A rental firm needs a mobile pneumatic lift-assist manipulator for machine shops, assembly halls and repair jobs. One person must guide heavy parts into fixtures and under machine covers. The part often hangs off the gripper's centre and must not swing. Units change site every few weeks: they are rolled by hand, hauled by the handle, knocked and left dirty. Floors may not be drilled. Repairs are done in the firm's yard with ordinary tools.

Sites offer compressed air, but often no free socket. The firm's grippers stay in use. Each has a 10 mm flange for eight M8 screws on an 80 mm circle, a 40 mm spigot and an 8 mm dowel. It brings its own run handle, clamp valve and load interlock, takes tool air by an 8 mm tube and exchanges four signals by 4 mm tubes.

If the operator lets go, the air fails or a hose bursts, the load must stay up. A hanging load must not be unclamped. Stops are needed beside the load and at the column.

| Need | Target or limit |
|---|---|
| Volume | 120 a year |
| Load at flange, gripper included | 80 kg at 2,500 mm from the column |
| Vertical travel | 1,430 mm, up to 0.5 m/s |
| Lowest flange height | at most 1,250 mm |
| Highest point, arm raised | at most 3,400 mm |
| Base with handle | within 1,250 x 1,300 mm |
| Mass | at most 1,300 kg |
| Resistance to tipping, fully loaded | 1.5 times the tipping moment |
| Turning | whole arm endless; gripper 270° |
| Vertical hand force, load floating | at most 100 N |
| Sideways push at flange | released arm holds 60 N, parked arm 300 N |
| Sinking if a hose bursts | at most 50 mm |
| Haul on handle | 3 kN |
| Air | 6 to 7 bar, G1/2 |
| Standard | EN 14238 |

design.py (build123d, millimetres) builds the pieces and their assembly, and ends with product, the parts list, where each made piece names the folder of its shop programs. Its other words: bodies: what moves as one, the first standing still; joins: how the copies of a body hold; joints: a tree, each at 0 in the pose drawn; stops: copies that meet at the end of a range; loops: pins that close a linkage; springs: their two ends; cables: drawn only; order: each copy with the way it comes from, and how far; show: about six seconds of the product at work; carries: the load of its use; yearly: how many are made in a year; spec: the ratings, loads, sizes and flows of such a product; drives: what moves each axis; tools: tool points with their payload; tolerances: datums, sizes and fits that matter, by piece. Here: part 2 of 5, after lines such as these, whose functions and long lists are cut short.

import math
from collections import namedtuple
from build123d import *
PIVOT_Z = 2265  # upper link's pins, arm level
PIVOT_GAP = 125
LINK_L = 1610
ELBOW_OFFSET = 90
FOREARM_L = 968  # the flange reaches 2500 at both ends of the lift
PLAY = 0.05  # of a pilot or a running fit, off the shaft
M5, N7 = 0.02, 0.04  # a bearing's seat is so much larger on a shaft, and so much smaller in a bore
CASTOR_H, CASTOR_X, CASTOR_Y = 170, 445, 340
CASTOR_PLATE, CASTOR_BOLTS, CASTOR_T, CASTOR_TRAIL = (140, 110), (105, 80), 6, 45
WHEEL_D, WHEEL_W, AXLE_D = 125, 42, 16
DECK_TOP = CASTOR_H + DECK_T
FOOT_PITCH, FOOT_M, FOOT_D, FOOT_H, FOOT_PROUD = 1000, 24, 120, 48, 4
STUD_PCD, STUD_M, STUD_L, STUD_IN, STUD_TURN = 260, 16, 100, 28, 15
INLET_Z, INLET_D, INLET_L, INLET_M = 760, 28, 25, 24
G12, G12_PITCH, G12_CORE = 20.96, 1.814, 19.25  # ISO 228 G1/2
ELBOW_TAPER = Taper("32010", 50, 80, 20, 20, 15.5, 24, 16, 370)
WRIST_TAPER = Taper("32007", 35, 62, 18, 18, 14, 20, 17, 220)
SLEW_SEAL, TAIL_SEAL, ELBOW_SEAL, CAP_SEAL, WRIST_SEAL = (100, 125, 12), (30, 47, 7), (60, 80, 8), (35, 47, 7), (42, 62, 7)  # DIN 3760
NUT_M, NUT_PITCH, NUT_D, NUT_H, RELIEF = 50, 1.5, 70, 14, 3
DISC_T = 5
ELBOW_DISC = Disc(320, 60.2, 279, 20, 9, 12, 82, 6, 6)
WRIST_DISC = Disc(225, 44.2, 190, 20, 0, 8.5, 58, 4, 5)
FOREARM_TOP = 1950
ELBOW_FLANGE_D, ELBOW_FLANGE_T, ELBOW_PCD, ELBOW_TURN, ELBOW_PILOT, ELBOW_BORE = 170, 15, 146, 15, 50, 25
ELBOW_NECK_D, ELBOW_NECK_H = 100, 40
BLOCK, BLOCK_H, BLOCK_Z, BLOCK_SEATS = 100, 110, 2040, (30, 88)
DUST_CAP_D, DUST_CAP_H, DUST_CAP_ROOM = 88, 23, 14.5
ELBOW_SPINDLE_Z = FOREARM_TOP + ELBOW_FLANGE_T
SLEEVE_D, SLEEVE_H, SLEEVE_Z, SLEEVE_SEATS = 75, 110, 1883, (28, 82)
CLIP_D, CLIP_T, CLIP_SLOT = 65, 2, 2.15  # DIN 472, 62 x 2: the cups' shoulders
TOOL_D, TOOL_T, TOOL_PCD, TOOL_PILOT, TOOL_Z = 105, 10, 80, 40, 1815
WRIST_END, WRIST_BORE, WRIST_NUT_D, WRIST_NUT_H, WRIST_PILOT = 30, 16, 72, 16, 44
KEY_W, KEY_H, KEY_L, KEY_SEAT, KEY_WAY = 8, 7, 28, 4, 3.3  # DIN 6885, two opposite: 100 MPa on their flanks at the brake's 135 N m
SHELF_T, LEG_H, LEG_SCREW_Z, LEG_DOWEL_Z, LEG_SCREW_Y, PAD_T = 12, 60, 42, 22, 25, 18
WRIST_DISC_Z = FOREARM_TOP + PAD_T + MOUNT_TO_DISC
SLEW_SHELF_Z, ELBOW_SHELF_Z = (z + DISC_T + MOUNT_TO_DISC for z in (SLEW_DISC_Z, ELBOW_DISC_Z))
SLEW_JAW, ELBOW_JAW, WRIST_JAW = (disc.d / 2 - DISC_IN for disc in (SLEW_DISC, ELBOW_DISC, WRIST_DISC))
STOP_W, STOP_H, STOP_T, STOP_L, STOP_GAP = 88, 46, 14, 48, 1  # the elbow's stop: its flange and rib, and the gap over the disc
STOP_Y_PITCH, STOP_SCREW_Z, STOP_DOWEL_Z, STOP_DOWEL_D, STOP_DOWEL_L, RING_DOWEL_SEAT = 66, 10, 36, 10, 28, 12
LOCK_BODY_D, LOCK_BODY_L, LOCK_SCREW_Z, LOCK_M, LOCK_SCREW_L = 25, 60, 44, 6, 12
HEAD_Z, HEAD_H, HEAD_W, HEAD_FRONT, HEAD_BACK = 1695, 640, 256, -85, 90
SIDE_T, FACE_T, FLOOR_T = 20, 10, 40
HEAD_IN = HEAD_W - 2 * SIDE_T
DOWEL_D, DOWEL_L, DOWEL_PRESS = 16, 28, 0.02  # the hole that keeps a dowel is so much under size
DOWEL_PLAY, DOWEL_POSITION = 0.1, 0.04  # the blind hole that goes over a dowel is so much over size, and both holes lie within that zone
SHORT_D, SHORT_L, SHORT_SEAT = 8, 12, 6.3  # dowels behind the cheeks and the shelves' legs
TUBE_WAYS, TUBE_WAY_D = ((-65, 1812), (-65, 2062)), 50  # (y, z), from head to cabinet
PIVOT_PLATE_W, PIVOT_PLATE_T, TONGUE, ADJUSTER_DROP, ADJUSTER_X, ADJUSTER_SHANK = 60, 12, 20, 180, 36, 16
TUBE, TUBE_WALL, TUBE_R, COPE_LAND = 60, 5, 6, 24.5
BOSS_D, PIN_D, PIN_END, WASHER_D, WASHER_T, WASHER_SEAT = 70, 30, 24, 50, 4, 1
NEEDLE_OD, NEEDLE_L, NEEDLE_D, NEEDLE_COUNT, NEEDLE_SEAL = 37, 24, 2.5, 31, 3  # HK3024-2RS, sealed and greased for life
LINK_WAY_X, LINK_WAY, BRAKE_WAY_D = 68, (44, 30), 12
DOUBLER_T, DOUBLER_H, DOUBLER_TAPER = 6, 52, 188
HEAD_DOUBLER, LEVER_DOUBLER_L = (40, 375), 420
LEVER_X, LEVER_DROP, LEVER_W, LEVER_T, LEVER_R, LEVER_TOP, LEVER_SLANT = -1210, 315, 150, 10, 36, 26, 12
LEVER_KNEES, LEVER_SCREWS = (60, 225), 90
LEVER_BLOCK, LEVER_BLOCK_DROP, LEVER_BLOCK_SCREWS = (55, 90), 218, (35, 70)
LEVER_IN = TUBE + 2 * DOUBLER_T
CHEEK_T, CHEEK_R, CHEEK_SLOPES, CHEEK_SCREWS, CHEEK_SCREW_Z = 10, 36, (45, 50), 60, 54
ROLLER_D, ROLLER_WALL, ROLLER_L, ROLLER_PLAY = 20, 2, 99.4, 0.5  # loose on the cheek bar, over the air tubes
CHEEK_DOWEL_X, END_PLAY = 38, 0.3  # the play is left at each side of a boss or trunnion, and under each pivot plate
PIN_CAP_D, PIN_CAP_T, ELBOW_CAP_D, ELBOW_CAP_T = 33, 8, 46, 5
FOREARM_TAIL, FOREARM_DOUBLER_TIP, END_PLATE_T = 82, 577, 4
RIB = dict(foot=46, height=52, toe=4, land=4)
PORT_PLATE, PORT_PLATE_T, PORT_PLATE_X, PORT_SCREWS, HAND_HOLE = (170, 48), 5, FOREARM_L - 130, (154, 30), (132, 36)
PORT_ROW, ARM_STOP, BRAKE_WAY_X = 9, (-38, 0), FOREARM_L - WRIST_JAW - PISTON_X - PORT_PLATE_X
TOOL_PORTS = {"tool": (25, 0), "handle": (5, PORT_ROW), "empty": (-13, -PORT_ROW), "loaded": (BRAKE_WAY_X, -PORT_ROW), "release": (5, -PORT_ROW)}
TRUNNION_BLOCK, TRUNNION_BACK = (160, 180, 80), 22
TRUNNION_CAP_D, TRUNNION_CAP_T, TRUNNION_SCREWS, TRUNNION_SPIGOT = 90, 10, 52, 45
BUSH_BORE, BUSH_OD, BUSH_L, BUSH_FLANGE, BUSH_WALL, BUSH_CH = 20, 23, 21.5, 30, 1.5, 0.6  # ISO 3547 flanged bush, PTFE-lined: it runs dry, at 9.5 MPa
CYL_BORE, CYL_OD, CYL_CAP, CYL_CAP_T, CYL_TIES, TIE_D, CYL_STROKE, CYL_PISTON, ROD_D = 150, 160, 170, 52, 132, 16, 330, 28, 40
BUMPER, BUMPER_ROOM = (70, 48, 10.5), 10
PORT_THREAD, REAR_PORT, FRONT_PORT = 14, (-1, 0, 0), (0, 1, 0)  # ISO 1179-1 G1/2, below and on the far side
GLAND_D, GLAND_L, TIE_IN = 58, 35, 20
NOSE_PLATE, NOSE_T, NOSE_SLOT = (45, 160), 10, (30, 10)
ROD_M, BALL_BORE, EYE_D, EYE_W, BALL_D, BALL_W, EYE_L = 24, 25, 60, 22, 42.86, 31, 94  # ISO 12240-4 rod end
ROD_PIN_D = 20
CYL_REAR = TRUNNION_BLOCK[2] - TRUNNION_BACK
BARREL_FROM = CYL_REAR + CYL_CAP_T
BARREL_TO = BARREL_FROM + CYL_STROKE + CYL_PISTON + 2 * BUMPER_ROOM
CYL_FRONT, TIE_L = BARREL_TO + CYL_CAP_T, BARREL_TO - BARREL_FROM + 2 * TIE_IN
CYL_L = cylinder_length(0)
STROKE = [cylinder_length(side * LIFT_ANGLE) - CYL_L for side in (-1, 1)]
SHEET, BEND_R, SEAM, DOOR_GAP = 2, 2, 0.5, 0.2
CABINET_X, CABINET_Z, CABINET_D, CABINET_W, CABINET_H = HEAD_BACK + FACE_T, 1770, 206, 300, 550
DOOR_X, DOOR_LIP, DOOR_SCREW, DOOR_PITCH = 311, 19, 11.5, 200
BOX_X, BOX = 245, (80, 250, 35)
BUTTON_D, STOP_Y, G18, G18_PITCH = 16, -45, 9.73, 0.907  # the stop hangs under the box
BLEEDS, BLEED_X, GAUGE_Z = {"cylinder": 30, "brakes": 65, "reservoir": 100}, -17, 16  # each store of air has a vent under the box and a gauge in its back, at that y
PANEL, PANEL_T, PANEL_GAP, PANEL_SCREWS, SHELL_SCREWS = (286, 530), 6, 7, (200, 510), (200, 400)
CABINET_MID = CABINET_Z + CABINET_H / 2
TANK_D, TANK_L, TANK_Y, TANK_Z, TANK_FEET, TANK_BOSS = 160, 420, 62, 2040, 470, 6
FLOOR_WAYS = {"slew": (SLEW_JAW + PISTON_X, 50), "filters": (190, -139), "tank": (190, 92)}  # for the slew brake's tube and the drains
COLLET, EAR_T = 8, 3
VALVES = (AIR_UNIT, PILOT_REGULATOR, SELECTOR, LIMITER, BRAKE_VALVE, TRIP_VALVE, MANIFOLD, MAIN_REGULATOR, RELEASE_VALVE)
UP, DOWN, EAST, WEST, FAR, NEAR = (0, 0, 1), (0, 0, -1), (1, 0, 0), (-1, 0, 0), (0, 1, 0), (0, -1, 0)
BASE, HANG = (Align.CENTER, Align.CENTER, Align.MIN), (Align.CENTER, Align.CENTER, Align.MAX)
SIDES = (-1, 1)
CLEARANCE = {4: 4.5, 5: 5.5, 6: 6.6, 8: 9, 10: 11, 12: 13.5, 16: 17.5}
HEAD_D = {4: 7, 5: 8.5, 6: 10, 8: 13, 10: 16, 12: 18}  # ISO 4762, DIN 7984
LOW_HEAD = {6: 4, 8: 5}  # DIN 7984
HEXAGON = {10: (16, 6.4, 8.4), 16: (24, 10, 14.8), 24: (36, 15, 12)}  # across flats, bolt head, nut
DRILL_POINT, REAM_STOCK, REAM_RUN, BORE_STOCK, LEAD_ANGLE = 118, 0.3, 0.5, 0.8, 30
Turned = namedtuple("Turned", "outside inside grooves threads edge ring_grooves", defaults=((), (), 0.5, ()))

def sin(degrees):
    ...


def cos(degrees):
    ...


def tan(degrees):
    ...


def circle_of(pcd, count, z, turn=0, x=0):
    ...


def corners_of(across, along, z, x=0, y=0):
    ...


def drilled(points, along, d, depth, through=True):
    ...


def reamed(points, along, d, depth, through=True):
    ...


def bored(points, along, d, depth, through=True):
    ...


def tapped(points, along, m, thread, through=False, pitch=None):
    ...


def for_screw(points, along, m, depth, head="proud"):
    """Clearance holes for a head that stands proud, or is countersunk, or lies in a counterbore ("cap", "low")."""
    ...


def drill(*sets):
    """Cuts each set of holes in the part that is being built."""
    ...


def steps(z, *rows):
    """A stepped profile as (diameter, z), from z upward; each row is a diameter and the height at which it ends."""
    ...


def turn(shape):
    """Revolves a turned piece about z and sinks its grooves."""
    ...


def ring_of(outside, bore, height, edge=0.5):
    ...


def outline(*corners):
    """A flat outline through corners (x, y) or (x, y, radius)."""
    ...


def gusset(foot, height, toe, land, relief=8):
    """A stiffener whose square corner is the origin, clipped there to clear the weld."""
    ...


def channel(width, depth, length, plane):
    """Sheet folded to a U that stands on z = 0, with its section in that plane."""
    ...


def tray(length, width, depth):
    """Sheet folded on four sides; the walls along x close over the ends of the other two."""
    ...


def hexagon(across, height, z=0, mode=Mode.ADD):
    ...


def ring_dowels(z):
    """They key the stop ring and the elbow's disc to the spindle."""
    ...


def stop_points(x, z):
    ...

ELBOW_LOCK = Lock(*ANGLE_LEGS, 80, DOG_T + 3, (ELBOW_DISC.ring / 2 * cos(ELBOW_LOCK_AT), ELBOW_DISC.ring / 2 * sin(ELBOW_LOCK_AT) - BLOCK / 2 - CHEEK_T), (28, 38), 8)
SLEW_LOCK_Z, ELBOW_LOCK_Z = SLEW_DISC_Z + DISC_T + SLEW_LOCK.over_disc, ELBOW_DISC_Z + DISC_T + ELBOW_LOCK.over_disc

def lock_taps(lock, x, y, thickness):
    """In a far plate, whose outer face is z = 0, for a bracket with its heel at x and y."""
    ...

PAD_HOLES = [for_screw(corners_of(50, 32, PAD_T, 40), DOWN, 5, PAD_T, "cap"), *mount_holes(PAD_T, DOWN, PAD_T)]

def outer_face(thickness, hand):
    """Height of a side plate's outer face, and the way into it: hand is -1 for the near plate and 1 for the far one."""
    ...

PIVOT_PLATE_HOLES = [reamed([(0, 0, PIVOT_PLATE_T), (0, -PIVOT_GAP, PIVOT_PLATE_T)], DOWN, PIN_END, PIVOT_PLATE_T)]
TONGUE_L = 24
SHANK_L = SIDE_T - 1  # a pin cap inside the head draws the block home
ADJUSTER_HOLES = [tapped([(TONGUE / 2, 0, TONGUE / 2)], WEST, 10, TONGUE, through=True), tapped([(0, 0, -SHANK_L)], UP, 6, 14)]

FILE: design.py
def make_pivot_plate():
    """Swings about the upper pin and carries the lower one: setting its tongue levels the elbow."""
    with BuildPart() as plate:
        with BuildSketch():
            with Locations((0, -PIVOT_GAP / 2)):
                SlotCenterToCenter(PIVOT_GAP, PIVOT_PLATE_W, rotation=90)
            with Locations((0, -PIVOT_GAP)):
                Rectangle(TONGUE, ADJUSTER_DROP - PIVOT_GAP, align=(Align.CENTER, Align.MAX))
        extrude(amount=PIVOT_PLATE_T)
        fillet(plate.edges().filter_by(Axis.Z).group_by(Axis.Y)[1], 12)
        with Locations((0, -ADJUSTER_DROP, 0)):
            Box(TONGUE, TONGUE_L, TONGUE, align=BASE)
        drill(*PIVOT_PLATE_HOLES)
    return plate.part


def make_adjuster_block():
    with BuildPart() as block:
        Box(TONGUE, TONGUE, TONGUE, align=BASE)
        Cylinder((ADJUSTER_SHANK - PLAY) / 2, SHANK_L, align=HANG)
        chamfer(block.edges().sort_by(Axis.Z)[0], 1)
        drill(*ADJUSTER_HOLES)
    return block.part


# ================================================================ parallelogram
def link_pin(between, end):
    """The needles run on its middle; each end is stepped down for the plate that holds it."""
    return Turned(steps(-between / 2 - end, (PIN_END - 0.02, -between / 2), (PIN_D - 0.01, between / 2), (PIN_END - 0.02, between / 2 + end)),
                  steps(-between / 2 - end, (0, between / 2 + end)), edge=1)


def end_taps(shape, m, thread):
    return [tapped([(0, 0, shape.outside[-1][1])], DOWN, m, thread), tapped([(0, 0, shape.outside[0][1])], UP, m, thread)]


def centred(outside, bore, length, edge=0.5):
    return Turned(steps(-length / 2, (outside, length / 2)), steps(-length / 2, (bore, length / 2)), edge=edge)


def link_boss(seat, *waist):
    """A thrust washer is bonded into the recess in each end."""
    end = seat + WASHER_SEAT
    return centred(BOSS_D, 0, 2 * end, 1)._replace(inside=steps(-end, (WASHER_D + PLAY, -seat), *waist, (NEEDLE_OD - N7, seat), (WASHER_D + PLAY, end)))


HEAD_PIN, ELBOW_PIN = link_pin(HEAD_W + 2 * END_PLAY, PIVOT_PLATE_T - 0.5), link_pin(BLOCK, CHEEK_T - 0.5)
ROD_PIN = centred(ROD_PIN_D - 0.02, 0, LEVER_IN + 2 * LEVER_T - 0.5, 1)
CHEEK_BAR = centred(ROLLER_D - 2 * ROLLER_WALL - ROLLER_PLAY, 0, BLOCK)
HEAD_PIN_HOLES, ELBOW_PIN_HOLES, ROD_PIN_HOLES, CHEEK_BAR_HOLES = end_taps(HEAD_PIN, 6, 14), end_taps(ELBOW_PIN, 10, 18), end_taps(ROD_PIN, 6, 14), end_taps(CHEEK_BAR, 8, 15)
HEAD_SEAT, ELBOW_SEAT = HEAD_IN / 2 - WASHER_T, BLOCK / 2 - WASHER_T  # from a boss's middle to the seats of its thrust washers
HEAD_BOSS = link_boss(HEAD_SEAT, (NEEDLE_OD - N7, NEEDLE_L + 1 - HEAD_SEAT), (PIN_D + 2, HEAD_SEAT - NEEDLE_L - 1))
ELBOW_BOSS = link_boss(ELBOW_SEAT)
THRUST_WASHER = ring_of(WASHER_D, PIN_D + 0.2, WASHER_T - END_PLAY, 0.3)
SPACER_L, SPACER_SPIGOT, SPACER_PRESS = (LEVER_IN - BALL_W) / 2 - END_PLAY, BALL_W / 2 - 0.5, 0.04  # the spigots are pressed into the rod end's ball
ROD_SPACER = Turned(steps(-SPACER_SPIGOT, (BALL_BORE + SPACER_PRESS, 0), (32, SPACER_L)), steps(-SPACER_SPIGOT, (ROD_PIN_D + PLAY, SPACER_L)))
PIN_CAP, ELBOW_CAP = ring_of(PIN_CAP_D, 0, PIN_CAP_T, 1), ring_of(ELBOW_CAP_D, 0, ELBOW_CAP_T, 1)
PIN_CAP_HOLES = [for_screw([(0, 0, PIN_CAP_T)], DOWN, 6, PIN_CAP_T, "low")]
ELBOW_CAP_HOLES = [for_screw([(0, 0, ELBOW_CAP_T)], DOWN, 10, ELBOW_CAP_T)]


def square_tube(start, end):
    with BuildSketch(Plane.YZ.offset(start)) as section:
        RectangleRounded(TUBE, TUBE, TUBE_R)
        RectangleRounded(TUBE - 2 * TUBE_WALL, TUBE - 2 * TUBE_WALL, TUBE_R - TUBE_WALL, mode=Mode.SUBTRACT)
    extrude(section.sketch, end - start)


def link_tube():
    """From the head's pin at the origin toward -x, coped for a boss at each end."""
    square_tube(COPE_LAND - LINK_L, -COPE_LAND)
    with Locations((0, 0, 0), (-LINK_L, 0, 0)):
        Cylinder(BOSS_D / 2, TUBE, rotation=(90, 0, 0), mode=Mode.SUBTRACT)


LINK_WAYS = ((-LINK_WAY_X, -1), (LINK_WAY_X - LINK_L, 1))  # the air tubes enter below and leave above
UPPER_LINK_HOLES = [tapped([(LEVER_X + end * LEVER_SCREWS / 2, side * TUBE / 2, 0) for end in SIDES], (0, -side, 0), 8, TUBE_WALL, through=True) for side in SIDES]  # in one with the doublers'


def make_upper_link_tube():
    with BuildPart() as tube:
        link_tube()
        drill(*UPPER_LINK_HOLES)
    return tube.part


def make_lower_link_tube():
    with BuildPart() as tube:
        link_tube()
        for x, side in LINK_WAYS:
            with BuildSketch(Plane((x, 0, 0))):
                SlotOverall(*LINK_WAY)
            extrude(amount=side * TUBE / 2, mode=Mode.SUBTRACT)
    return tube.part


def make_head_boss():
    with BuildPart() as boss:
        turn(HEAD_BOSS)
    return boss.part


def make_elbow_boss():
    with BuildPart() as boss:
        turn(ELBOW_BOSS)
    return boss.part


def tapered_doubler(root, tip):
    half = DOUBLER_H / 2
    with BuildPart() as plate:
        extrude(outline((root, -half), (root, half), (tip + DOUBLER_TAPER, half), (tip, 0, 12), (tip, -half, 4)), DOUBLER_T, dir=UP)
    return plate.part


def make_link_doubler():
    return tapered_doubler(-HEAD_DOUBLER[0], -HEAD_DOUBLER[1])


LEVER_DOUBLER_HOLES = [tapped([(side * LEVER_SCREWS / 2, 0, DOUBLER_T) for side in SIDES], DOWN, 8, DOUBLER_T, through=True)]


def make_lever_doubler():
    with BuildPart() as plate:
        with BuildSketch():
            RectangleRounded(LEVER_DOUBLER_L, DOUBLER_H, 16)
        extrude(amount=DOUBLER_T)
        drill(*LEVER_DOUBLER_HOLES)
    return plate.part


def lever_holes(hand):
    face, inward = outer_face(LEVER_T, hand)
    return [for_screw([(side * LEVER_SCREWS / 2, 0, face) for side in SIDES], inward, 8, LEVER_T, "low"),
            for_screw(corners_of(*LEVER_BLOCK_SCREWS, face, 0, -LEVER_BLOCK_DROP), inward, 8, LEVER_T, "low"),
            reamed([(0, -LEVER_DROP, face)], inward, ROD_PIN_D, LEVER_T)]


def lever(hand):
    half = LEVER_W / 2
    touch = (-LEVER_R * cos(LEVER_SLANT), -LEVER_DROP - LEVER_R * sin(LEVER_SLANT))
    knee = touch[1] + (half + touch[0]) / tan(LEVER_SLANT)
    with BuildPart() as plate:
        with BuildSketch():
            add(outline((half, LEVER_TOP, 15), (-half, LEVER_TOP, 15), (-half, knee, 200), touch, (LEVER_R, -LEVER_DROP), (LEVER_R, -LEVER_KNEES[1], 100), (half, -LEVER_KNEES[0], 100)))
            with Locations((0, -LEVER_DROP)):
                Circle(LEVER_R)
        extrude(amount=LEVER_T)
        drill(*lever_holes(hand))
    return plate.part


def make_near_lever():
    return lever(-1)


def make_far_lever():
    return lever(1)


LEVER_BLOCK_HOLES = [tapped(corners_of(*LEVER_BLOCK_SCREWS, side * LEVER_IN / 2), (0, 0, -side), 8, 15) for side in SIDES]


def make_lever_block():
    with BuildPart() as block:
        Box(*LEVER_BLOCK, LEVER_IN)
        drill(*LEVER_BLOCK_HOLES)
    return block.part


def make_head_pin():
    with BuildPart() as pin:
        turn(HEAD_PIN)
        drill(*HEAD_PIN_HOLES)
    return pin.part


def make_elbow_pin():
    with BuildPart() as pin:
        turn(ELBOW_PIN)
        drill(*ELBOW_PIN_HOLES)
    return pin.part


def make_rod_pin():
    with BuildPart() as pin:
        turn(ROD_PIN)
        drill(*ROD_PIN_HOLES)
    return pin.part


def make_thrust_washer():
    with BuildPart() as washer:
        turn(THRUST_WASHER)
    return washer.part


def make_rod_spacer():
    with BuildPart() as spacer:
        turn(ROD_SPACER)
    return spacer.part


def make_pin_cap():
    with BuildPart() as cap:
        turn(PIN_CAP)
        drill(*PIN_CAP_HOLES)
    return cap.part


def make_elbow_pin_cap():
    with BuildPart() as cap:
        turn(ELBOW_CAP)
        drill(*ELBOW_CAP_HOLES)
    return cap.part


# ================================================================ cylinder mount
# The cylinder's z runs from the trunnion toward the rod pin, and its x upward.
TRUNNION_BLOCK_HOLES = [
    for_screw(corners_of(CYL_TIES, CYL_TIES, -TRUNNION_BACK), UP, 12, TRUNNION_BLOCK[2]),
    reamed([(0, TRUNNION_BLOCK[1] / 2, 0)], NEAR, BUSH_OD, TRUNNION_BLOCK[1]),
]
SPIGOT_L = (HEAD_W - TRUNNION_BLOCK[1]) / 2 - BUSH_WALL - END_PLAY
JOURNAL_END = -SPIGOT_L - END_PLAY - BUSH_L  # each cap carries its journal: with both drawn, the cylinder comes out through the window
TRUNNION_CAP = Turned(steps(JOURNAL_END, (BUSH_BORE - PLAY, -SPIGOT_L), (TRUNNION_SPIGOT - PLAY, 0), (TRUNNION_CAP_D, TRUNNION_CAP_T)), steps(JOURNAL_END, (0, TRUNNION_CAP_T)), edge=1)
TRUNNION_CAP_HOLES = [for_screw(corners_of(TRUNNION_SCREWS, TRUNNION_SCREWS, TRUNNION_CAP_T), DOWN, 6, TRUNNION_CAP_T, "cap")]
NOSE_HOLES = [for_screw([(CYL_TIES / 2, side * CYL_TIES / 2, NOSE_T) for side in SIDES], DOWN, 12, NOSE_T, "sunk")]


def make_trunnion_block():
    with BuildPart() as block:
        with Locations((0, 0, -TRUNNION_BACK)):
            Box(*TRUNNION_BLOCK, align=BASE)
        drill(*TRUNNION_BLOCK_HOLES)
        chamfer(block.edges().filter_by(GeomType.CIRCLE).group_by(SortBy.RADIUS)[-1], BUSH_WALL)  # clears the bend of each bush
    return block.part


def make_trunnion_cap():
    with BuildPart() as cap:
        turn(TRUNNION_CAP)
        drill(*TRUNNION_CAP_HOLES)
    return cap.part


def make_trunnion_bush():
    lead = BUSH_CH * math.tan(math.radians(20))
    with BuildPart() as bush:
        with Locations((0, 0, BUSH_WALL - BUSH_L)):
            Cylinder(BUSH_OD / 2, BUSH_L, align=(Align.CENTER, Align.CENTER, Align.MIN))
        chamfer(bush.edges().filter_by(GeomType.CIRCLE).sort_by(Axis.Z)[0], BUSH_CH, lead, reference=bush.faces().filter_by(GeomType.CYLINDER)[0])
        Cylinder(BUSH_FLANGE / 2, BUSH_WALL, align=(Align.CENTER, Align.CENTER, Align.MIN))
        Cylinder(BUSH_BORE / 2, 3 * BUSH_L, mode=Mode.SUBTRACT)
        fillet(bush.edges().filter_by(GeomType.CIRCLE).group_by(Axis.Z)[-1].sort_by(SortBy.RADIUS)[0], 0.9 * BUSH_WALL)  # the bend
        with Locations((0, -BUSH_FLANGE / 2, 0)):
            Box(0.1 + 0.008 * BUSH_OD, BUSH_FLANGE, 3 * BUSH_L, mode=Mode.SUBTRACT)  # the joint
    return bush.part


def make_nose_plate():
    """Its slot guides the rod of the optional travel limiter."""
    low, high = NOSE_PLATE
    with BuildPart() as plate:
        with BuildSketch():
            with Locations(((low + high) / 2, 0)):
                RectangleRounded(high - low, CYL_CAP, 20)
            with Locations((high - NOSE_SLOT[0], 0)):
                SlotOverall(*NOSE_SLOT, mode=Mode.SUBTRACT)
        extrude(amount=NOSE_T)
        drill(*NOSE_HOLES)
    return plate.part


# ================================================================ elbow
def cheek_holes(hand):
    face, inward = outer_face(CHEEK_T, hand)
    inner, outward = outer_face(CHEEK_T, -hand)
    return [for_screw(corners_of(CHEEK_SCREWS, CHEEK_SCREWS, face, -ELBOW_OFFSET, BLOCK_Z + CHEEK_SCREW_Z - PIVOT_Z), inward, 8, CHEEK_T, "low"),
            for_screw([(0, -PIVOT_GAP / 2, face)], inward, 8, CHEEK_T, "low"),
            reamed([(0, 0, face), (0, -PIVOT_GAP, face)], inward, PIN_END, CHEEK_T),
            reamed([(end * CHEEK_DOWEL_X - ELBOW_OFFSET, BLOCK_Z + CHEEK_SCREW_Z - PIVOT_Z, inner) for end in SIDES], outward, SHORT_D + DOWEL_PLAY, SHORT_SEAT, through=False),
            *[lock_taps(ELBOW_LOCK, -ELBOW_OFFSET, ELBOW_LOCK_Z - PIVOT_Z, CHEEK_T)] * (hand > 0)]


def cheek(hand):
    brow, jaw = CHEEK_SLOPES
    front, bottom = -ELBOW_OFFSET - BLOCK / 2, BLOCK_Z - PIVOT_Z
    peak, heel = CHEEK_R / tan((90 - brow) / 2), -PIVOT_GAP - CHEEK_R * tan((90 - jaw) / 2)
    with BuildPart() as plate:
        extrude(outline((front, bottom), (CHEEK_R - (heel - bottom) / tan(jaw), bottom, 10), (CHEEK_R, heel, CHEEK_R), (CHEEK_R, peak, CHEEK_R),
                        (front, peak - (CHEEK_R - front) * tan(brow), 20)), CHEEK_T, dir=UP)
        drill(*cheek_holes(hand))
    return plate.part


def make_near_cheek():
    return cheek(-1)


def make_far_cheek():
    return cheek(1)


def make_cheek_bar():
    with BuildPart() as bar:
        turn(CHEEK_BAR)
        drill(*CHEEK_BAR_HOLES)
    return bar.part


def make_cheek_roller():
    with BuildPart() as roller:
        Cylinder(ROLLER_D / 2, ROLLER_L)
        Hole(ROLLER_D / 2 - ROLLER_WALL)
    return roller.part


BLOCK_BORES = [bored([(0, 0, 0)], UP, ELBOW_TAPER.od - N7, BLOCK_SEATS[0], through=False),
               bored([(0, 0, BLOCK_H)], DOWN, ELBOW_TAPER.od - N7, BLOCK_H - BLOCK_SEATS[1], through=False),
               bored([(0, 0, BLOCK_H)], DOWN, ELBOW_TAPER.od - 8, BLOCK_H)]
BLOCK_DOWELS = [*[reamed([(end * CHEEK_DOWEL_X, side * BLOCK / 2, CHEEK_SCREW_Z) for end in SIDES], (0, -side, 0), SHORT_D - DOWEL_PRESS, SHORT_SEAT, through=False) for side in SIDES],
                reamed([(-BLOCK / 2, side * LEG_SCREW_Y, ELBOW_SHELF_Z + LEG_DOWEL_Z - BLOCK_Z) for side in SIDES], EAST, SHORT_D - DOWEL_PRESS, SHORT_SEAT, through=False)]
BLOCK_STOP_HOLES = [tapped(stop_points(BLOCK / 2, STOP_SCREW_Z), WEST, 10, 14),
                    reamed(stop_points(BLOCK / 2, STOP_DOWEL_Z), WEST, STOP_DOWEL_D - DOWEL_PRESS, STOP_DOWEL_L - STOP_T, through=False)]
BLOCK_HOLES = [*[tapped([(x, side * BLOCK / 2, CHEEK_SCREW_Z + z) for x, z, _ in corners_of(CHEEK_SCREWS, CHEEK_SCREWS, 0)], (0, -side, 0), 8, 13) for side in SIDES],
               tapped([(-BLOCK / 2, side * LEG_SCREW_Y, ELBOW_SHELF_Z + LEG_SCREW_Z - BLOCK_Z) for side in SIDES], EAST, 8, 13), *BLOCK_DOWELS, *BLOCK_STOP_HOLES]
# Heights on the elbow spindle count from its flange's underside.
ELBOW_CONES = (BLOCK_Z + BLOCK_SEATS[0] - ELBOW_TAPER.width - ELBOW_SPINDLE_Z, BLOCK_Z + BLOCK_SEATS[1] + ELBOW_TAPER.width - ELBOW_SPINDLE_Z)
ELBOW_END = ELBOW_CONES[1] + NUT_H + 1.5
ELBOW_NOSE = BLOCK_Z + BLOCK_H + DUST_CAP_H + 1 - ELBOW_SPINDLE_Z  # it stands through the dust cap's seal
ELBOW_SPINDLE = Turned(
    steps(-4, (ELBOW_PILOT - PLAY, 0), (ELBOW_FLANGE_D, ELBOW_FLANGE_T), (ELBOW_NECK_D, ELBOW_FLANGE_T + ELBOW_NECK_H), (ELBOW_SEAL[0], ELBOW_CONES[0]),
          (ELBOW_TAPER.bore + M5, ELBOW_CONES[1]), (NUT_M, ELBOW_END), (CAP_SEAL[0], ELBOW_NOSE)),
    steps(-4, (ELBOW_BORE, ELBOW_NOSE)),  # the air tubes pass through
    grooves=[(NUT_M - 2.3, ELBOW_CONES[1] - 1, ELBOW_CONES[1] + RELIEF - 1)], threads=[(NUT_M, NUT_PITCH, ELBOW_CONES[1] + RELIEF - 1, ELBOW_END)], edge=1)
ELBOW_SPINDLE_HOLES = [for_screw(circle_of(ELBOW_PCD, 12, ELBOW_FLANGE_T, ELBOW_TURN), DOWN, 10, ELBOW_FLANGE_T),
                       tapped(circle_of(ELBOW_DISC.pcd, ELBOW_DISC.screws, ELBOW_FLANGE_T + ELBOW_NECK_H), DOWN, ELBOW_DISC.m, 15),
                       reamed(ring_dowels(ELBOW_FLANGE_T + ELBOW_NECK_H), DOWN, STOP_DOWEL_D - DOWEL_PRESS, RING_DOWEL_SEAT, through=False)]
DUST_CAP = Turned(steps(-5, (ELBOW_TAPER.od + N7, 0), (DUST_CAP_D, DUST_CAP_H)),
                  steps(-5, (NUT_D + 4, DUST_CAP_ROOM), (CAP_SEAL[1] - 4, DUST_CAP_H - CAP_SEAL[2]), (CAP_SEAL[1], DUST_CAP_H)),
                  grooves=[(DUST_CAP_D - 8, 3, 6)], edge=1)  # two levers in the groove prise it off


def make_elbow_block():
    with BuildPart() as block:
        Box(BLOCK, BLOCK, BLOCK_H, align=BASE)
        drill(*BLOCK_BORES)
        chamfer(block.edges().filter_by(GeomType.CIRCLE).filter_by(lambda edge: not 1 < edge.center().Z < BLOCK_H - 1), 1)
        drill(*BLOCK_HOLES)
    return block.part


def make_elbow_spindle():
    with BuildPart() as spindle:
        turn(ELBOW_SPINDLE)
        drill(*ELBOW_SPINDLE_HOLES)
    return spindle.part


def make_dust_cap():
    with BuildPart() as cap:
        turn(DUST_CAP)
    return cap.part


# ================================================================ forearm and wrist
FOREARM_Z = FOREARM_TOP - TUBE / 2
FOREARM_COPE_LAND, ELBOW_WAY_D = 28, 30
FOREARM_HOLES = [
    drilled([(0, 0, TUBE / 2)], DOWN, ELBOW_WAY_D, TUBE_WALL),  # under the elbow's spindle, for the air tubes
    tapped([(x + WRIST_JAW - FOREARM_L, y, TUBE / 2) for x, y, _ in PAD_HOLES[0].points], DOWN, 5, TUBE_WALL, through=True),
    tapped([p for p in circle_of(ELBOW_PCD, 12, TUBE / 2, ELBOW_TURN) if abs(p[1]) < TUBE / 2], DOWN, 10, TUBE_WALL, through=True),  # where the flange's tap runs on
    tapped([(x - PORT_PLATE_X, TUBE / 2, z) for x, z, _ in corners_of(*PORT_SCREWS, 0)], NEAR, 5, TUBE_WALL, through=True),
]

PORT_PLATE_HOLES = [for_screw(corners_of(*PORT_SCREWS, PORT_PLATE_T), DOWN, 5, PORT_PLATE_T),
                    *[tapped([(*place, PORT_PLATE_T)], DOWN, 16 if name == "tool" else 12, PORT_PLATE_T, through=True, pitch=1.5) for name, place in TOOL_PORTS.items()],
                    drilled([(*ARM_STOP, PORT_PLATE_T)], DOWN, BUTTON_D + 0.2, PORT_PLATE_T), drilled([(BRAKE_WAY_X, PORT_ROW, PORT_PLATE_T)], DOWN, BRAKE_WAY_D, PORT_PLATE_T)]
FOREARM_FLANGE_HOLES = [tapped(circle_of(ELBOW_PCD, 12, ELBOW_FLANGE_T, ELBOW_TURN), DOWN, 10, ELBOW_FLANGE_T, through=True),
                        bored([(0, 0, ELBOW_FLANGE_T)], DOWN, ELBOW_PILOT, 6, through=False)._replace(lead=1)]
SLEEVE = ring_of(SLEEVE_D, WRIST_TAPER.od - N7, SLEEVE_H, 1)._replace(
    ring_grooves=[(CLIP_D, z, z + CLIP_SLOT) for z in (SLEEVE_SEATS[0] + CLIP_T - CLIP_SLOT, SLEEVE_SEATS[1] - CLIP_T)])
# Heights on the wrist spindle count from its flange's underside.
WRIST_SPINDLE_Z = TOOL_Z + TOOL_T
WRIST_CONES = (SLEEVE_Z + SLEEVE_SEATS[0] - WRIST_TAPER.width - WRIST_SPINDLE_Z, SLEEVE_Z + SLEEVE_SEATS[1] + WRIST_TAPER.width - WRIST_SPINDLE_Z)
WRIST_NUT_Z = WRIST_DISC_Z + DISC_T + 0.5
WRIST_THREAD = (WRIST_NUT_Z - WRIST_SPINDLE_Z + 1, WRIST_NUT_Z + WRIST_NUT_H - WRIST_SPINDLE_Z)
WRIST_SPINDLE = Turned(
    steps(-3, (TOOL_PILOT - PLAY, 0), (TOOL_D, TOOL_T), (WRIST_SEAL[0], WRIST_CONES[0]), (WRIST_TAPER.bore + M5, WRIST_CONES[1] - 2), (WRIST_END - 0.02, WRIST_THREAD[1])),
    steps(-3, (WRIST_BORE, WRIST_THREAD[1])),  # for the gripper's own tubes
    grooves=[(WRIST_END - 2.3, WRIST_THREAD[0] - RELIEF, WRIST_THREAD[0])], threads=[(WRIST_END, NUT_PITCH, *WRIST_THREAD)], edge=1)
WRIST_SPINDLE_HOLES = [for_screw(circle_of(TOOL_PCD, 8, TOOL_T), DOWN, 8, TOOL_T)]
DISC_HUB_Z = WRIST_SPINDLE_Z + WRIST_CONES[1]
DISC_HUB_SEAT, DISC_HUB_H = WRIST_DISC_Z - DISC_HUB_Z, WRIST_NUT_Z - DISC_HUB_Z
KEY_Z = DISC_HUB_Z + DISC_HUB_H / 2
KEY_SEATS = [Plane((side * (WRIST_END / 2 - KEY_SEAT), 0, KEY_Z - WRIST_SPINDLE_Z), x_dir=UP, z_dir=(side, 0, 0)) for side in SIDES]
DISC_HUB = Turned(steps(0, (WRIST_SEAL[0], 13), (WRIST_NUT_D, DISC_HUB_SEAT), (WRIST_PILOT, DISC_HUB_H)), steps(0, (WRIST_END, DISC_HUB_H)))
DISC_HUB_HOLES = [tapped(circle_of(WRIST_DISC.pcd, WRIST_DISC.screws, DISC_HUB_SEAT), DOWN, WRIST_DISC.m, DISC_HUB_SEAT - 13, through=True)]
WRIST_NUT = ring_of(WRIST_NUT_D, WRIST_END - NUT_PITCH, WRIST_NUT_H, 1)
WRIST_NUT_HOLES = [
    tapped([(0, 0, WRIST_NUT_H)], DOWN, WRIST_END, WRIST_NUT_H, through=True, pitch=NUT_PITCH),
    drilled(circle_of(52, 2, WRIST_NUT_H), DOWN, 6, 7, through=False),  # for a pin spanner
    tapped([(0, WRIST_NUT_D / 2, WRIST_NUT_H / 2)], NEAR, 6, (WRIST_NUT_D - WRIST_END) / 2 + 1, through=True),
]
TOOL_PLATE = ring_of(TOOL_D, TOOL_PILOT, TOOL_T, 1)
TOOL_PLATE_HOLES = [tapped(circle_of(TOOL_PCD, 8, TOOL_T), DOWN, 8, TOOL_T, through=True),
                    reamed(circle_of(TOOL_PCD, 1, TOOL_T, 22.5), DOWN, SHORT_D, TOOL_T)]  # a dowel here clocks the gripper


def make_forearm_tube():
    with BuildPart() as tube:
        square_tube(FOREARM_COPE_LAND - FOREARM_L, FOREARM_TAIL)
        with Locations((-FOREARM_L, 0, 0)):
            Cylinder(SLEEVE_D / 2, TUBE, mode=Mode.SUBTRACT)
        with BuildSketch(Plane((-PORT_PLATE_X, 0, 0), x_dir=WEST, z_dir=FAR)):
            SlotOverall(*HAND_HOLE)
        extrude(amount=TUBE / 2, mode=Mode.SUBTRACT)
        drill(*FOREARM_HOLES)
    return tube.part


def make_port_plate():
    """The tubes are drawn out through the hand hole and plugged in before it is screwed on."""
    with BuildPart() as plate:
        with BuildSketch():
            RectangleRounded(*PORT_PLATE, 5)
        extrude(amount=PORT_PLATE_T)
        drill(*PORT_PLATE_HOLES)
    return plate.part


def make_forearm_flange():
    with BuildPart() as flange:
        Cylinder(ELBOW_FLANGE_D / 2, ELBOW_FLANGE_T, align=BASE)
        Hole((ELBOW_PILOT - BORE_STOCK) / 2)
        drill(*FOREARM_FLANGE_HOLES)
    return flange.part


def make_forearm_doubler():
    return tapered_doubler(FOREARM_TAIL, -FOREARM_DOUBLER_TIP)


def make_forearm_rib():
    return gusset(**RIB)


def make_forearm_end():
    with BuildPart() as plate:
        with BuildSketch():
            RectangleRounded(TUBE - TUBE_WALL, TUBE - TUBE_WALL, 4)
        extrude(amount=END_PLATE_T)
    return plate.part


def make_wrist_sleeve():
    with BuildPart() as sleeve:
        turn(SLEEVE)
    return sleeve.part


def make_wrist_spindle():
    with BuildPart() as spindle:
        turn(WRIST_SPINDLE)
        for seat in KEY_SEATS:
            with BuildSketch(seat):
                SlotOverall(KEY_L, KEY_W)
            extrude(amount=KEY_H, mode=Mode.SUBTRACT)
        drill(*WRIST_SPINDLE_HOLES)
    return spindle.part


def make_disc_hub():
    with BuildPart() as hub:
        turn(DISC_HUB)
        Box(WRIST_END + 2 * KEY_WAY, KEY_W, DISC_HUB_H, align=BASE, mode=Mode.SUBTRACT)
        drill(*DISC_HUB_HOLES)
    return hub.part


def make_wrist_nut():
    with BuildPart() as nut:
        turn(WRIST_NUT)
        drill(*WRIST_NUT_HOLES)
    return nut.part


def make_tool_plate():
    with BuildPart() as plate:
        turn(TOOL_PLATE)
        drill(*TOOL_PLATE_HOLES)
    return plate.part


# ================================================================ cabinet
# On shell, panel and door, x runs across the cabinet, y up from its middle and z away from the sheet's back.
SHELL_WAYS = [((y, z - CABINET_MID), TUBE_WAY_D + 10) for y, z in TUBE_WAYS]
CLINCH_HOLE = 5.4
DOOR_SCREWS_Y = [k * DOOR_PITCH for k in (-1, 0, 1)]
CLINCH_Z = DOOR_X - DOOR_SCREW - CABINET_X
VENT_AT, VENT_R, VENT_SLOT = (165, 95), 30, (26, 10)  # height and depth of the four slots in the far wall
BRACKET_HOLES, BRACKET_PITCH = ((-20, 155), (-45, 140), (-170, 130)), 35  # height and depth of three pairs of holes in the far wall, for optional fittings
DOOR = (CABINET_W + 2 * (SHEET + DOOR_GAP), CABINET_H + 2 * (SHEET + SEAM))
END_PLATE = (CABINET_D - SHEET, CABINET_W - 2 * SHEET)
TANK_SCREWS = [(TANK_Y, TANK_Z + side * TANK_FEET / 2) for side in SIDES]


def ears(valve):
    across, up, _ = valve.size
    return [(side * (across / 2 - 6), side * (up / 2 + 5)) for side in SIDES]


VALVE_SCREWS = [(y + u, z + v) for valve in VALVES for y, z in valve.places for u, v in ears(valve)]
PANEL_HOLES = [for_screw(corners_of(*PANEL_SCREWS, PANEL_T), DOWN, 8, PANEL_T),
               tapped([(y, z - CABINET_MID, PANEL_T) for y, z in VALVE_SCREWS], DOWN, 4, PANEL_T, through=True),
               tapped([(y, z - CABINET_MID, PANEL_T) for y, z in TANK_SCREWS], DOWN, 6, PANEL_T, through=True)]
PANEL_SPACER = ring_of(18, CLEARANCE[8], PANEL_GAP)


def make_cabinet_shell():
    with BuildPart() as shell:
        channel(CABINET_W, CABINET_D, CABINET_H, Plane.XZ)
        with BuildSketch():
            for place, d in SHELL_WAYS:
                with Locations(place):
                    Circle(d / 2)
            with GridLocations(*PANEL_SCREWS, 2, 2):
                Circle(CLEARANCE[8] / 2)
            with GridLocations(*SHELL_SCREWS, 2, 2):
                Circle(CLEARANCE[6] / 2)
        extrude(amount=SHEET, mode=Mode.SUBTRACT)
        with BuildSketch(Plane.YZ):
            with Locations(*[(y, CLINCH_Z) for y in DOOR_SCREWS_Y]):
                Circle(CLINCH_HOLE / 2)
        extrude(amount=CABINET_W, both=True, mode=Mode.SUBTRACT)
        with BuildSketch(Plane.YZ):
            with Locations(VENT_AT):
                with PolarLocations(VENT_R, 4, 45):
                    SlotOverall(*VENT_SLOT)
            with Locations(*BRACKET_HOLES):
                with GridLocations(0, BRACKET_PITCH, 1, 2):
                    Circle(CLEARANCE[5] / 2)
        extrude(amount=CABINET_W, mode=Mode.SUBTRACT)
    return shell.part


def end_plate():
    """Fits inside the shell; x runs from the shell's back wall toward the door."""
    deep, half = END_PLATE[0], END_PLATE[1] / 2
    return outline((0, -half, BEND_R), (deep, -half), (deep, half), (0, half, BEND_R))


def make_cabinet_roof():
    with BuildPart() as roof:
        with BuildSketch():
            add(end_plate())
            with Locations((110, 80)):
                SlotOverall(70, 8, mode=Mode.SUBTRACT)  # breather
            with Locations((65, -138), (95, -138)):
                Circle(2.25, mode=Mode.SUBTRACT)  # for an optional bracket
        extrude(amount=SHEET)
    return roof.part


def make_cabinet_floor():
    with BuildPart() as floor:
        with BuildSketch():
            add(end_plate())
            with Locations((BOX_X - CABINET_X - SHEET, 0)):
                RectangleRounded(BOX[0] - 12, BOX[1] - 20, 5, mode=Mode.SUBTRACT)  # over the button box
            with Locations(*[(x - CABINET_X - SHEET, y) for x, y in FLOOR_WAYS.values()]):
                Circle(BRAKE_WAY_D / 2, mode=Mode.SUBTRACT)
        extrude(amount=SHEET)
    return floor.part


def make_cabinet_door():
    with BuildPart() as door:
        tray(*DOOR, DOOR_LIP)
        with BuildSketch(Plane.YZ):
            with Locations(*[(y, DOOR_SCREW) for y in DOOR_SCREWS_Y]):
                Circle(CLEARANCE[4] / 2)
        extrude(amount=DOOR[0], both=True, mode=Mode.SUBTRACT)
    return door.part


def make_button_box():
    with BuildPart() as box:
        tray(*BOX)
        drill(drilled([(0, STOP_Y, 0), *[(BLEED_X, y, 0) for y in BLEEDS.values()]], UP, BUTTON_D + 0.2, SHEET),
              drilled([(BOX[0] / 2, y, GAUGE_Z) for y in BLEEDS.values()], WEST, math.ceil(G18), SHEET))
    return box.part


def make_valve_panel():
    with BuildPart() as panel:
        with BuildSketch():
            RectangleRounded(*PANEL, 5)
            with Locations(*[(y, z - CABINET_MID) for y, z in TUBE_WAYS]):
                Circle(TUBE_WAY_D / 2, mode=Mode.SUBTRACT)
        extrude(amount=PANEL_T)
        drill(*PANEL_HOLES)
    return panel.part


def make_panel_spacer():
    with BuildPart() as spacer:
        turn(PANEL_SPACER)
    return spacer.part


# ================================================================ bought: fasteners
def make_cap_screw(m, length, low=False):
    high = LOW_HEAD[m] if low else m
    with BuildPart() as screw:
        Cylinder(HEAD_D[m] / 2, high, align=BASE)
        Cylinder(m / 2, length, align=HANG)
        hexagon(0.75 * m, -0.55 * high, high, Mode.SUBTRACT)
    return screw.part


def make_sunk_screw(m, length):
    with BuildPart() as screw:
        Cone(m / 2, 1.12 * m, 0.62 * m, align=HANG)
        Cylinder(m / 2, length, align=HANG)
        hexagon(0.6 * m, -0.4 * m, 0, Mode.SUBTRACT)
    return screw.part


def make_button_screw(m, length):
    radius = 0.95 * m
    with BuildPart() as screw:
        Cylinder(radius, 0.55 * m, align=BASE)
        fillet(screw.edges().sort_by(Axis.Z)[-1], 0.45 * m)
        Cylinder(m / 2, length, align=HANG)
        hexagon(0.6 * m, -0.35 * m, 0.55 * m, Mode.SUBTRACT)
    return screw.part


def make_hexagon_bolt(m, length):
    with BuildPart() as bolt:
        hexagon(*HEXAGON[m][:2])
        Cylinder(m / 2, length, align=HANG)
    return bolt.part


def make_set_screw(m, length):
    with BuildPart() as screw:
        Cylinder(m / 2, length, align=HANG)
        chamfer(screw.edges().sort_by(Axis.Z)[0], 0.6)
        hexagon(m / 2, -0.6 * m, 0, Mode.SUBTRACT)
    return screw.part


def make_nut(m):
    with BuildPart() as nut:
        hexagon(HEXAGON[m][0], HEXAGON[m][2])
        Hole(m / 2)
    return nut.part


def make_dome_nut():
    with BuildPart() as nut:
        Cylinder(11.4, 32, align=BASE)
        fillet(nut.edges().sort_by(Axis.Z)[-1], 11)
        hexagon(HEXAGON[STUD_M][0], 12.8)
        Cylinder(STUD_M / 2, 19.2, align=BASE, mode=Mode.SUBTRACT)
    return nut.part


def make_ring(outside, bore, height):
    with BuildPart() as ring:
        Cylinder(outside / 2, height, align=BASE)
        if bore:
            Hole(bore / 2)
    return ring.part


def make_stud():
    with BuildPart() as stud:
        Cylinder(STUD_M / 2, STUD_L, align=HANG)
    return stud.part


def make_dowel(d, length):
    with BuildPart() as dowel:
        Cylinder(d / 2, length, align=BASE)
        chamfer(dowel.edges().filter_by(GeomType.CIRCLE), d / 10)
    return dowel.part


def make_clinch_nut():
    with BuildPart() as nut:
        Cylinder(3.95, 2, align=BASE)
        Cylinder(CLINCH_HOLE / 2, 0.9, align=HANG)
        Hole(2)
    return nut.part


def make_key():
    with BuildPart() as key:
        with BuildSketch():
            SlotOverall(KEY_L, KEY_W)
        extrude(amount=KEY_H)
    return key.part


def make_circlip():
    outer, wide, lug, gap, eye = CLIP_D / 2, 5.5, 7.3, 8.1, 2.5
    reach = outer - lug + eye
    lean = math.degrees(math.asin((gap / 2 + eye) / reach))
    with BuildPart() as clip:
        with BuildSketch() as flat:
            Circle(outer + wide)
            with Locations((0, -0.2 * wide)):
                Circle(outer - 0.8 * wide, mode=Mode.SUBTRACT)
            with Locations(Rot(0, 0, lean) * Pos(-gap / 4, -outer)):
                Rectangle(2 * eye + gap / 2, 2 * lug)
            mirror(about=Plane.YZ)
            Circle(outer, mode=Mode.INTERSECT)
            Rectangle(gap, 2 * outer, align=(Align.CENTER, Align.MAX), mode=Mode.SUBTRACT)
            fillet(flat.vertices(), 0.2 * wide)
            with Locations(*[(side * reach * sin(lean), -reach * cos(lean)) for side in SIDES]):
                Circle(eye / 2, mode=Mode.SUBTRACT)  # for the pliers
        extrude(amount=CLIP_T)
    return clip.part


def make_lock_nut():
    with BuildPart() as nut:
        turn(ring_of(NUT_D, NUT_M, NUT_H, 1))
        with PolarLocations(NUT_D / 2, 4):
            Box(5, 6, NUT_H, align=BASE, mode=Mode.SUBTRACT)
    return nut.part


def make_thumb_screw():
    with BuildPart() as screw:
        turn(Turned(steps(-LOCK_SCREW_L, (LOCK_M, 0), (12, 10), (24, 15)), steps(-LOCK_SCREW_L, (0, 15))))
    return screw.part


# ================================================================ bought: bearings and seals
def cones(bearing):
    """The rollers' diameter, their lean, their distance from the point where all the cones meet, and that point's height over the cup's back."""
    roller, pitch = 0.235 * (bearing.od - bearing.bore), (bearing.od + bearing.bore) / 4
    lean = bearing.angle - math.degrees(math.atan(roller * sin(bearing.angle) / (2 * pitch + roller * cos(bearing.angle))))
    return roller, lean, pitch / sin(lean), bearing.width - 0.53 * bearing.cone - pitch / tan(lean)


def make_cup(bearing):
    apex = cones(bearing)[3]
    with BuildPart() as cup:
        Cylinder(bearing.od / 2, bearing.cup, align=BASE)
        fillet(cup.edges().sort_by(Axis.Z)[0], 1.5)
        Cone(*[0.04 + (z - apex) * tan(bearing.angle) for z in (0, bearing.cup)], bearing.cup, align=BASE, mode=Mode.SUBTRACT)
    return cup.part


def make_cone(bearing):
    """Inner ring, cage and rollers."""
    roller, lean, reach, apex = cones(bearing)
    half, long, back, front = bearing.angle - lean, 0.68 * bearing.cone, bearing.width, bearing.width - bearing.cone
    low, high = back - 0.87 * bearing.cone, back - 0.19 * bearing.cone
    small, large = (0.05 + (z - apex) * tan(lean - half) for z in (low, high))
    cage, flare = reach * sin(lean) + 0.2 * roller, 0.41 * bearing.cone * tan(lean)
    with BuildPart() as cone:
        with Locations((0, 0, (low + high) / 2)):
            for inset, mode in ((0, Mode.ADD), (0.12 * roller, Mode.SUBTRACT)):
                Cone(cage - flare - inset, cage + flare - inset, 0.82 * bearing.cone, mode=mode)
        with Locations(*[Rot(0, 0, 360 * k / bearing.rollers) * Pos(0, 0, apex) * Rot(0, lean, 0) * Pos(0, 0, reach) for k in range(bearing.rollers)]):
            Cone((reach - long / 2) * tan(half), (reach + long / 2) * tan(half), long)
        with BuildSketch(Plane.XZ):
            add(outline((bearing.bore / 2, front), (small + 0.12 * roller, front), (small + 0.12 * roller, low), (small, low), (large, high),
                        (large + 0.35 * roller, high), (large + 0.35 * roller, back), (bearing.bore / 2, back, 1.5)))
        revolve(axis=Axis.Z)
    return cone.part


def make_needle_cup():
    """With a lip seal inside each rim."""
    with BuildPart() as cup:
        Cylinder(NEEDLE_OD / 2, NEEDLE_L)
        fillet(cup.edges().filter_by(GeomType.CIRCLE), 0.8)
        Cylinder(NEEDLE_OD / 2 - 1, NEEDLE_L - 2 * NEEDLE_SEAL, mode=Mode.SUBTRACT)
        Hole(PIN_D / 2 + 0.01)
        with Locations(*[(0, 0, side * NEEDLE_L / 2) for side in SIDES]):
            Cylinder(PIN_D / 2 + 0.5, NEEDLE_SEAL, mode=Mode.SUBTRACT)
    return cup.part


def make_needle_cage():
    pitch, room = (PIN_D + NEEDLE_D) / 2, NEEDLE_L - 2 * NEEDLE_SEAL
    with BuildPart() as cage:
        Cylinder(pitch + NEEDLE_D / 4, room - 0.2)
        Hole(pitch - NEEDLE_D / 5)
        with PolarLocations(pitch, NEEDLE_COUNT):
            Cylinder(NEEDLE_D / 2 - 0.01, room - 1.6)
    return cage.part


def make_shaft_seal(shaft, outside, width):
    """Its closed face is z = 0."""
    lip, rim = shaft / 2, outside / 2
    with BuildPart() as seal:
        with BuildSketch(Plane.XZ):
            Polygon((lip + 1, 0), (rim, 0), (rim, width), (rim - 2, width), (rim - 2, 2), (lip + 3, 2), (lip + 3, width - 1), (lip, width - 1), (lip, width - 2), align=None)
        revolve(axis=Axis.Z)
    return seal.part


def make_o_ring(bore, cord):
    with BuildPart() as ring:
        Torus((bore + cord) / 2, cord / 2)
    return ring.part


def make_grommet(length, width, wall):
    """For a slot or hole in a wall whose outer face is z = 0."""
    lip = 1.5
    with BuildPart() as grommet:
        for grow, z, height, mode in ((2, 0, lip, Mode.ADD), (0, -wall, wall, Mode.ADD), (1, -wall - lip, lip, Mode.ADD), (-lip, -wall - lip, wall + 2 * lip, Mode.SUBTRACT)):
            with BuildSketch(Plane.XY.offset(z)):
                if length > width:
                    SlotOverall(length + 2 * grow, width + 2 * grow)
                else:
                    Circle(width / 2 + grow)
            extrude(amount=height, mode=mode)
    return grommet.part


def make_grease_nipple():
    with BuildPart() as nipple:
        with BuildSketch(Plane.XZ):
            Polygon((1.25, -5.5), (2.4, -5.5), (3, -4.9), (3, 3), (2.45, 4.4), (2.45, 5.8), (3.25, 6.8), (3.25, 7.9), (1.6, 10.5), (0, 10.5), (0, 3), (1.25, 3), align=None)
        revolve(axis=Axis.Z)
        with BuildSketch():
            RegularPolygon(3.5, 6, major_radius=False, rotation=30)
            Circle(1.25, mode=Mode.SUBTRACT)
        extrude(amount=3)
    return nipple.part


# ================================================================ bought: castors and feet
AXLE_Z = WHEEL_D / 2 - CASTOR_H
FORK_IN, RACE_D, RACE_H = WHEEL_W + 6, 90, 14
CASTOR_HOLES = for_screw(corners_of(*CASTOR_BOLTS, -CASTOR_T), UP, 10, CASTOR_T)


def castor_plate():
    with BuildSketch() as top:
        RectangleRounded(*CASTOR_PLATE, 10)
    extrude(top.sketch, -CASTOR_T)
    drill(CASTOR_HOLES)


def castor_legs(top, half, axle):
    leg = outline((-half, top), (axle - 20, AXLE_Z - 20, 16), (axle + 20, AXLE_Z - 20, 16), (half, top))
    for side in SIDES:
        extrude(Plane.XZ.offset(side * FORK_IN / 2) * leg, CASTOR_T, dir=(0, -side, 0))
    with Locations(Plane((axle, 0, AXLE_Z), z_dir=FAR)):
        Cylinder(12, FORK_IN + 2 * CASTOR_T + 3)
        Cylinder(12, WHEEL_W + 0.4, mode=Mode.SUBTRACT)
        Cylinder(AXLE_D / 2, FORK_IN)


def make_fixed_castor():
    with BuildPart() as bracket:
        castor_plate()
        castor_legs(-CASTOR_T, CASTOR_PLATE[0] / 2 - 5, 0)
    return bracket.part


def make_swivel_plate():
    with BuildPart() as plate:
        castor_plate()
        Cylinder(RACE_D / 2, CASTOR_T + RACE_H, align=HANG)
        Cylinder(10, 2 * CASTOR_T + RACE_H + 4.2, align=HANG)
        with Locations((0, 0, -2 * CASTOR_T - RACE_H - 0.2)):
            Cylinder(18, 4, align=HANG)  # the king pin's head
    return plate.part


def make_swivel_fork():
    top = -CASTOR_T - RACE_H - 0.1
    with BuildPart() as fork:
        with Locations((0, 0, top)):
            Cylinder(RACE_D / 2, CASTOR_T, align=HANG)
            Box(RACE_D, FORK_IN + 2 * CASTOR_T, CASTOR_T, align=HANG)
            Cylinder(10.1, CASTOR_T, align=HANG, mode=Mode.SUBTRACT)
        castor_legs(top - CASTOR_T, RACE_D / 2, -CASTOR_TRAIL)
    return fork.part


def make_wheel():
    with BuildPart() as wheel:
        Cylinder(WHEEL_D / 2, WHEEL_W)
        fillet(wheel.edges().filter_by(GeomType.CIRCLE), 6)
        with Locations(*[(0, 0, side * WHEEL_W / 2) for side in SIDES]):
            Cylinder(WHEEL_D / 2 - 18, 12, mode=Mode.SUBTRACT)
        Cylinder(22, WHEEL_W)
        Hole(AXLE_D / 2 + PLAY)
    return wheel.part


def make_foot_base():
    with BuildPart() as base:
        with BuildSketch(Plane.XZ):
            add(outline((0, 0), (FOOT_D / 2, 0, 3), (FOOT_D / 2, 22, 2), (FOOT_D / 2 - 5, 22, 2), (FOOT_D / 2 - 7, 17, 2), (44, 17, 2), (25, FOOT_H, 6), (FOOT_M / 2, FOOT_H), (FOOT_M / 2, 24), (0, 24)))
        revolve(axis=Axis.Z)
    return base.part


def make_foot_stud():
    top = DECK_TOP + FOOT_PROUD
    with BuildPart() as stud:
        turn(Turned(steps(24, (FOOT_M, top)), steps(24, (0, top)), edge=2))
        with Locations(*[(side * 14.5, 0, FOOT_H + 14) for side in SIDES]):
            Box(10, FOOT_M, 14, mode=Mode.SUBTRACT)  # spanner flats
    return stud.part


# ================================================================ bought: cylinder and rod end
PORT_L = 9
ROD_SHOULDER = CYL_L - EYE_L - HEXAGON[ROD_M][2] - 2
PISTON_AT = BARREL_FROM + BUMPER_ROOM + (CYL_STROKE - STROKE[1] - STROKE[0]) / 2
BLOCKING_VALVE, BLOCKING_BACK, BLOCKING_AXIS, BLOCKING_PORTS = (50, 60, 30), 34, 16, {"pilot": -24, "sense": 24}
FUSE_L, FUSE_HEX, FUSE_STUD, FUSE_BORE = 65, 30, 12, 13
STREET_D, STREET_H, STREET_L = 27, 20, 27


def cylinder_port(start, side):
    return Vector(side) * CYL_CAP / 2 + (0, 0, start + CYL_CAP_T / 2)


def cylinder_cap(start, face, inward, side):
    mouth = cylinder_port(start, side)
    with Locations((0, 0, start)):
        Box(CYL_CAP, CYL_CAP, CYL_CAP_T, align=BASE)
    drill(tapped(corners_of(CYL_TIES, CYL_TIES, face), inward, 12, 24), tapped([mouth], -Vector(side), G12, PORT_THREAD, pitch=G12_PITCH)._replace(depth=45))
    drill(drilled(corners_of(CYL_TIES, CYL_TIES, face + inward[2] * CYL_CAP_T), (0, 0, -inward[2]), TIE_D, TIE_IN + 1))
    with Locations(mouth - Vector(side) * 40):
        Cylinder(8, CYL_CAP_T / 2, align=BASE if inward == UP else HANG, mode=Mode.SUBTRACT)  # from the port to the chamber


def make_rear_cap():
    with BuildPart() as cap:
        cylinder_cap(CYL_REAR, CYL_REAR, UP, REAR_PORT)
    return cap.part


def make_front_cap():
    with BuildPart() as cap:
        cylinder_cap(BARREL_TO, CYL_FRONT, DOWN, FRONT_PORT)
        Hole(ROD_D / 2 + PLAY, CYL_FRONT)
    return cap.part


def make_rod_gland():
    with BuildPart() as gland:
        turn(Turned([(GLAND_D, CYL_FRONT), (GLAND_D - 3, CYL_FRONT + GLAND_L)], steps(CYL_FRONT, (ROD_D + 2 * PLAY, CYL_FRONT + GLAND_L)), edge=2))
    return gland.part


def make_barrel():
    with BuildPart() as barrel:
        with BuildSketch(Plane.XY.offset(BARREL_FROM)):
            Circle(CYL_OD / 2)
            Circle(CYL_BORE / 2, mode=Mode.SUBTRACT)
        extrude(amount=BARREL_TO - BARREL_FROM)
    return barrel.part


def make_piston_rod():
    with BuildPart() as rod:
        turn(Turned(steps(PISTON_AT, (CYL_BORE - 0.1, PISTON_AT + CYL_PISTON), (ROD_D, ROD_SHOULDER), (ROD_M, ROD_SHOULDER + 52)), steps(PISTON_AT, (0, ROD_SHOULDER + 52)), edge=1))
    return rod.part


def make_rod_eye():
    with BuildPart() as eye:
        Cylinder(EYE_D / 2, EYE_W, rotation=(90, 0, 0))
        fillet(eye.edges().filter_by(GeomType.CIRCLE), 3)
        with Locations((0, 0, -EYE_L)):
            Cylinder(16.75, EYE_L - 26, align=BASE)
            hexagon(36, 12, -EYE_L)
            Cylinder(ROD_M / 2, 42, align=BASE, mode=Mode.SUBTRACT)
        Sphere(BALL_D / 2 + 0.03, mode=Mode.SUBTRACT)
    return eye.part


def make_rod_ball():
    with BuildPart() as ball:
        Sphere(BALL_D / 2)
        Box(BALL_D, BALL_W, BALL_D, mode=Mode.INTERSECT)
        Cylinder(BALL_BORE / 2, BALL_W, rotation=(90, 0, 0), mode=Mode.SUBTRACT)
    return ball.part


# ================================================================ bought: air fittings and valves
def collet(point, way, tube):
    """A one-touch port that stands on a face."""
    with Locations(Plane(point, z_dir=way)):
        Cylinder(tube / 2 + 3, COLLET, align=BASE)
        Cylinder(tube / 2 + 0.1, COLLET, align=BASE, mode=Mode.SUBTRACT)


Fitting = namedtuple("Fitting", "tube m pitch thread across body height reach")
MAIN_ELBOW = Fitting(12, G12, G12_PITCH, PORT_L, 24, 21, 19, 30)
SPINDLE_ELBOW = MAIN_ELBOW._replace(height=FLOOR_T + 4)
BRAKE_ELBOW = Fitting(4, 5, 0.8, 4, 8, 10, 12, 18.5)
TOOL_UNION, SIGNAL_UNION = Fitting(8, 16, 1.5, 16, 19, 14, 10, 0), Fitting(4, 12, 1.5, 16, 14, 10, 10, 0)
INLET_CONNECTOR = Fitting(12, INLET_M, 1.5, 20, 25, INLET_D, INLET_L, 0)


def make_push_in_elbow(size, ways=(EAST,)):
    with BuildPart() as elbow:
        hexagon(size.across, size.height / 3)
        Cylinder(size.m / 2, size.thread, align=HANG)
        Cylinder(size.body / 2 - 1.1, size.height, align=BASE)
        legs = [Plane((0, 0, size.height), z_dir=way) for way in ways]
        with Locations(*[leg.offset(-size.body / 2) for leg in legs]):
            Cylinder(size.body / 2, size.reach + size.body / 2, align=BASE)
        with Locations(*[leg.offset(size.reach) for leg in legs]):
            Cylinder(size.tube / 2 + 0.1, COLLET, align=HANG, mode=Mode.SUBTRACT)
            Cylinder(0.3 * size.tube, size.reach + 0.3 * size.tube, align=HANG, mode=Mode.SUBTRACT)
        drill(drilled([(0, 0, -size.thread)], UP, 0.5 * size.tube, size.thread + size.height))
    return elbow.part


def make_bulkhead_union(size):
    with BuildPart() as union:
        hexagon(size.across, size.height / 2)
        Cylinder(size.body / 2, size.height, align=BASE)
        Cylinder(size.m / 2, size.thread, align=HANG)
        Hole(size.tube / 2 + 0.1)
    return union.part
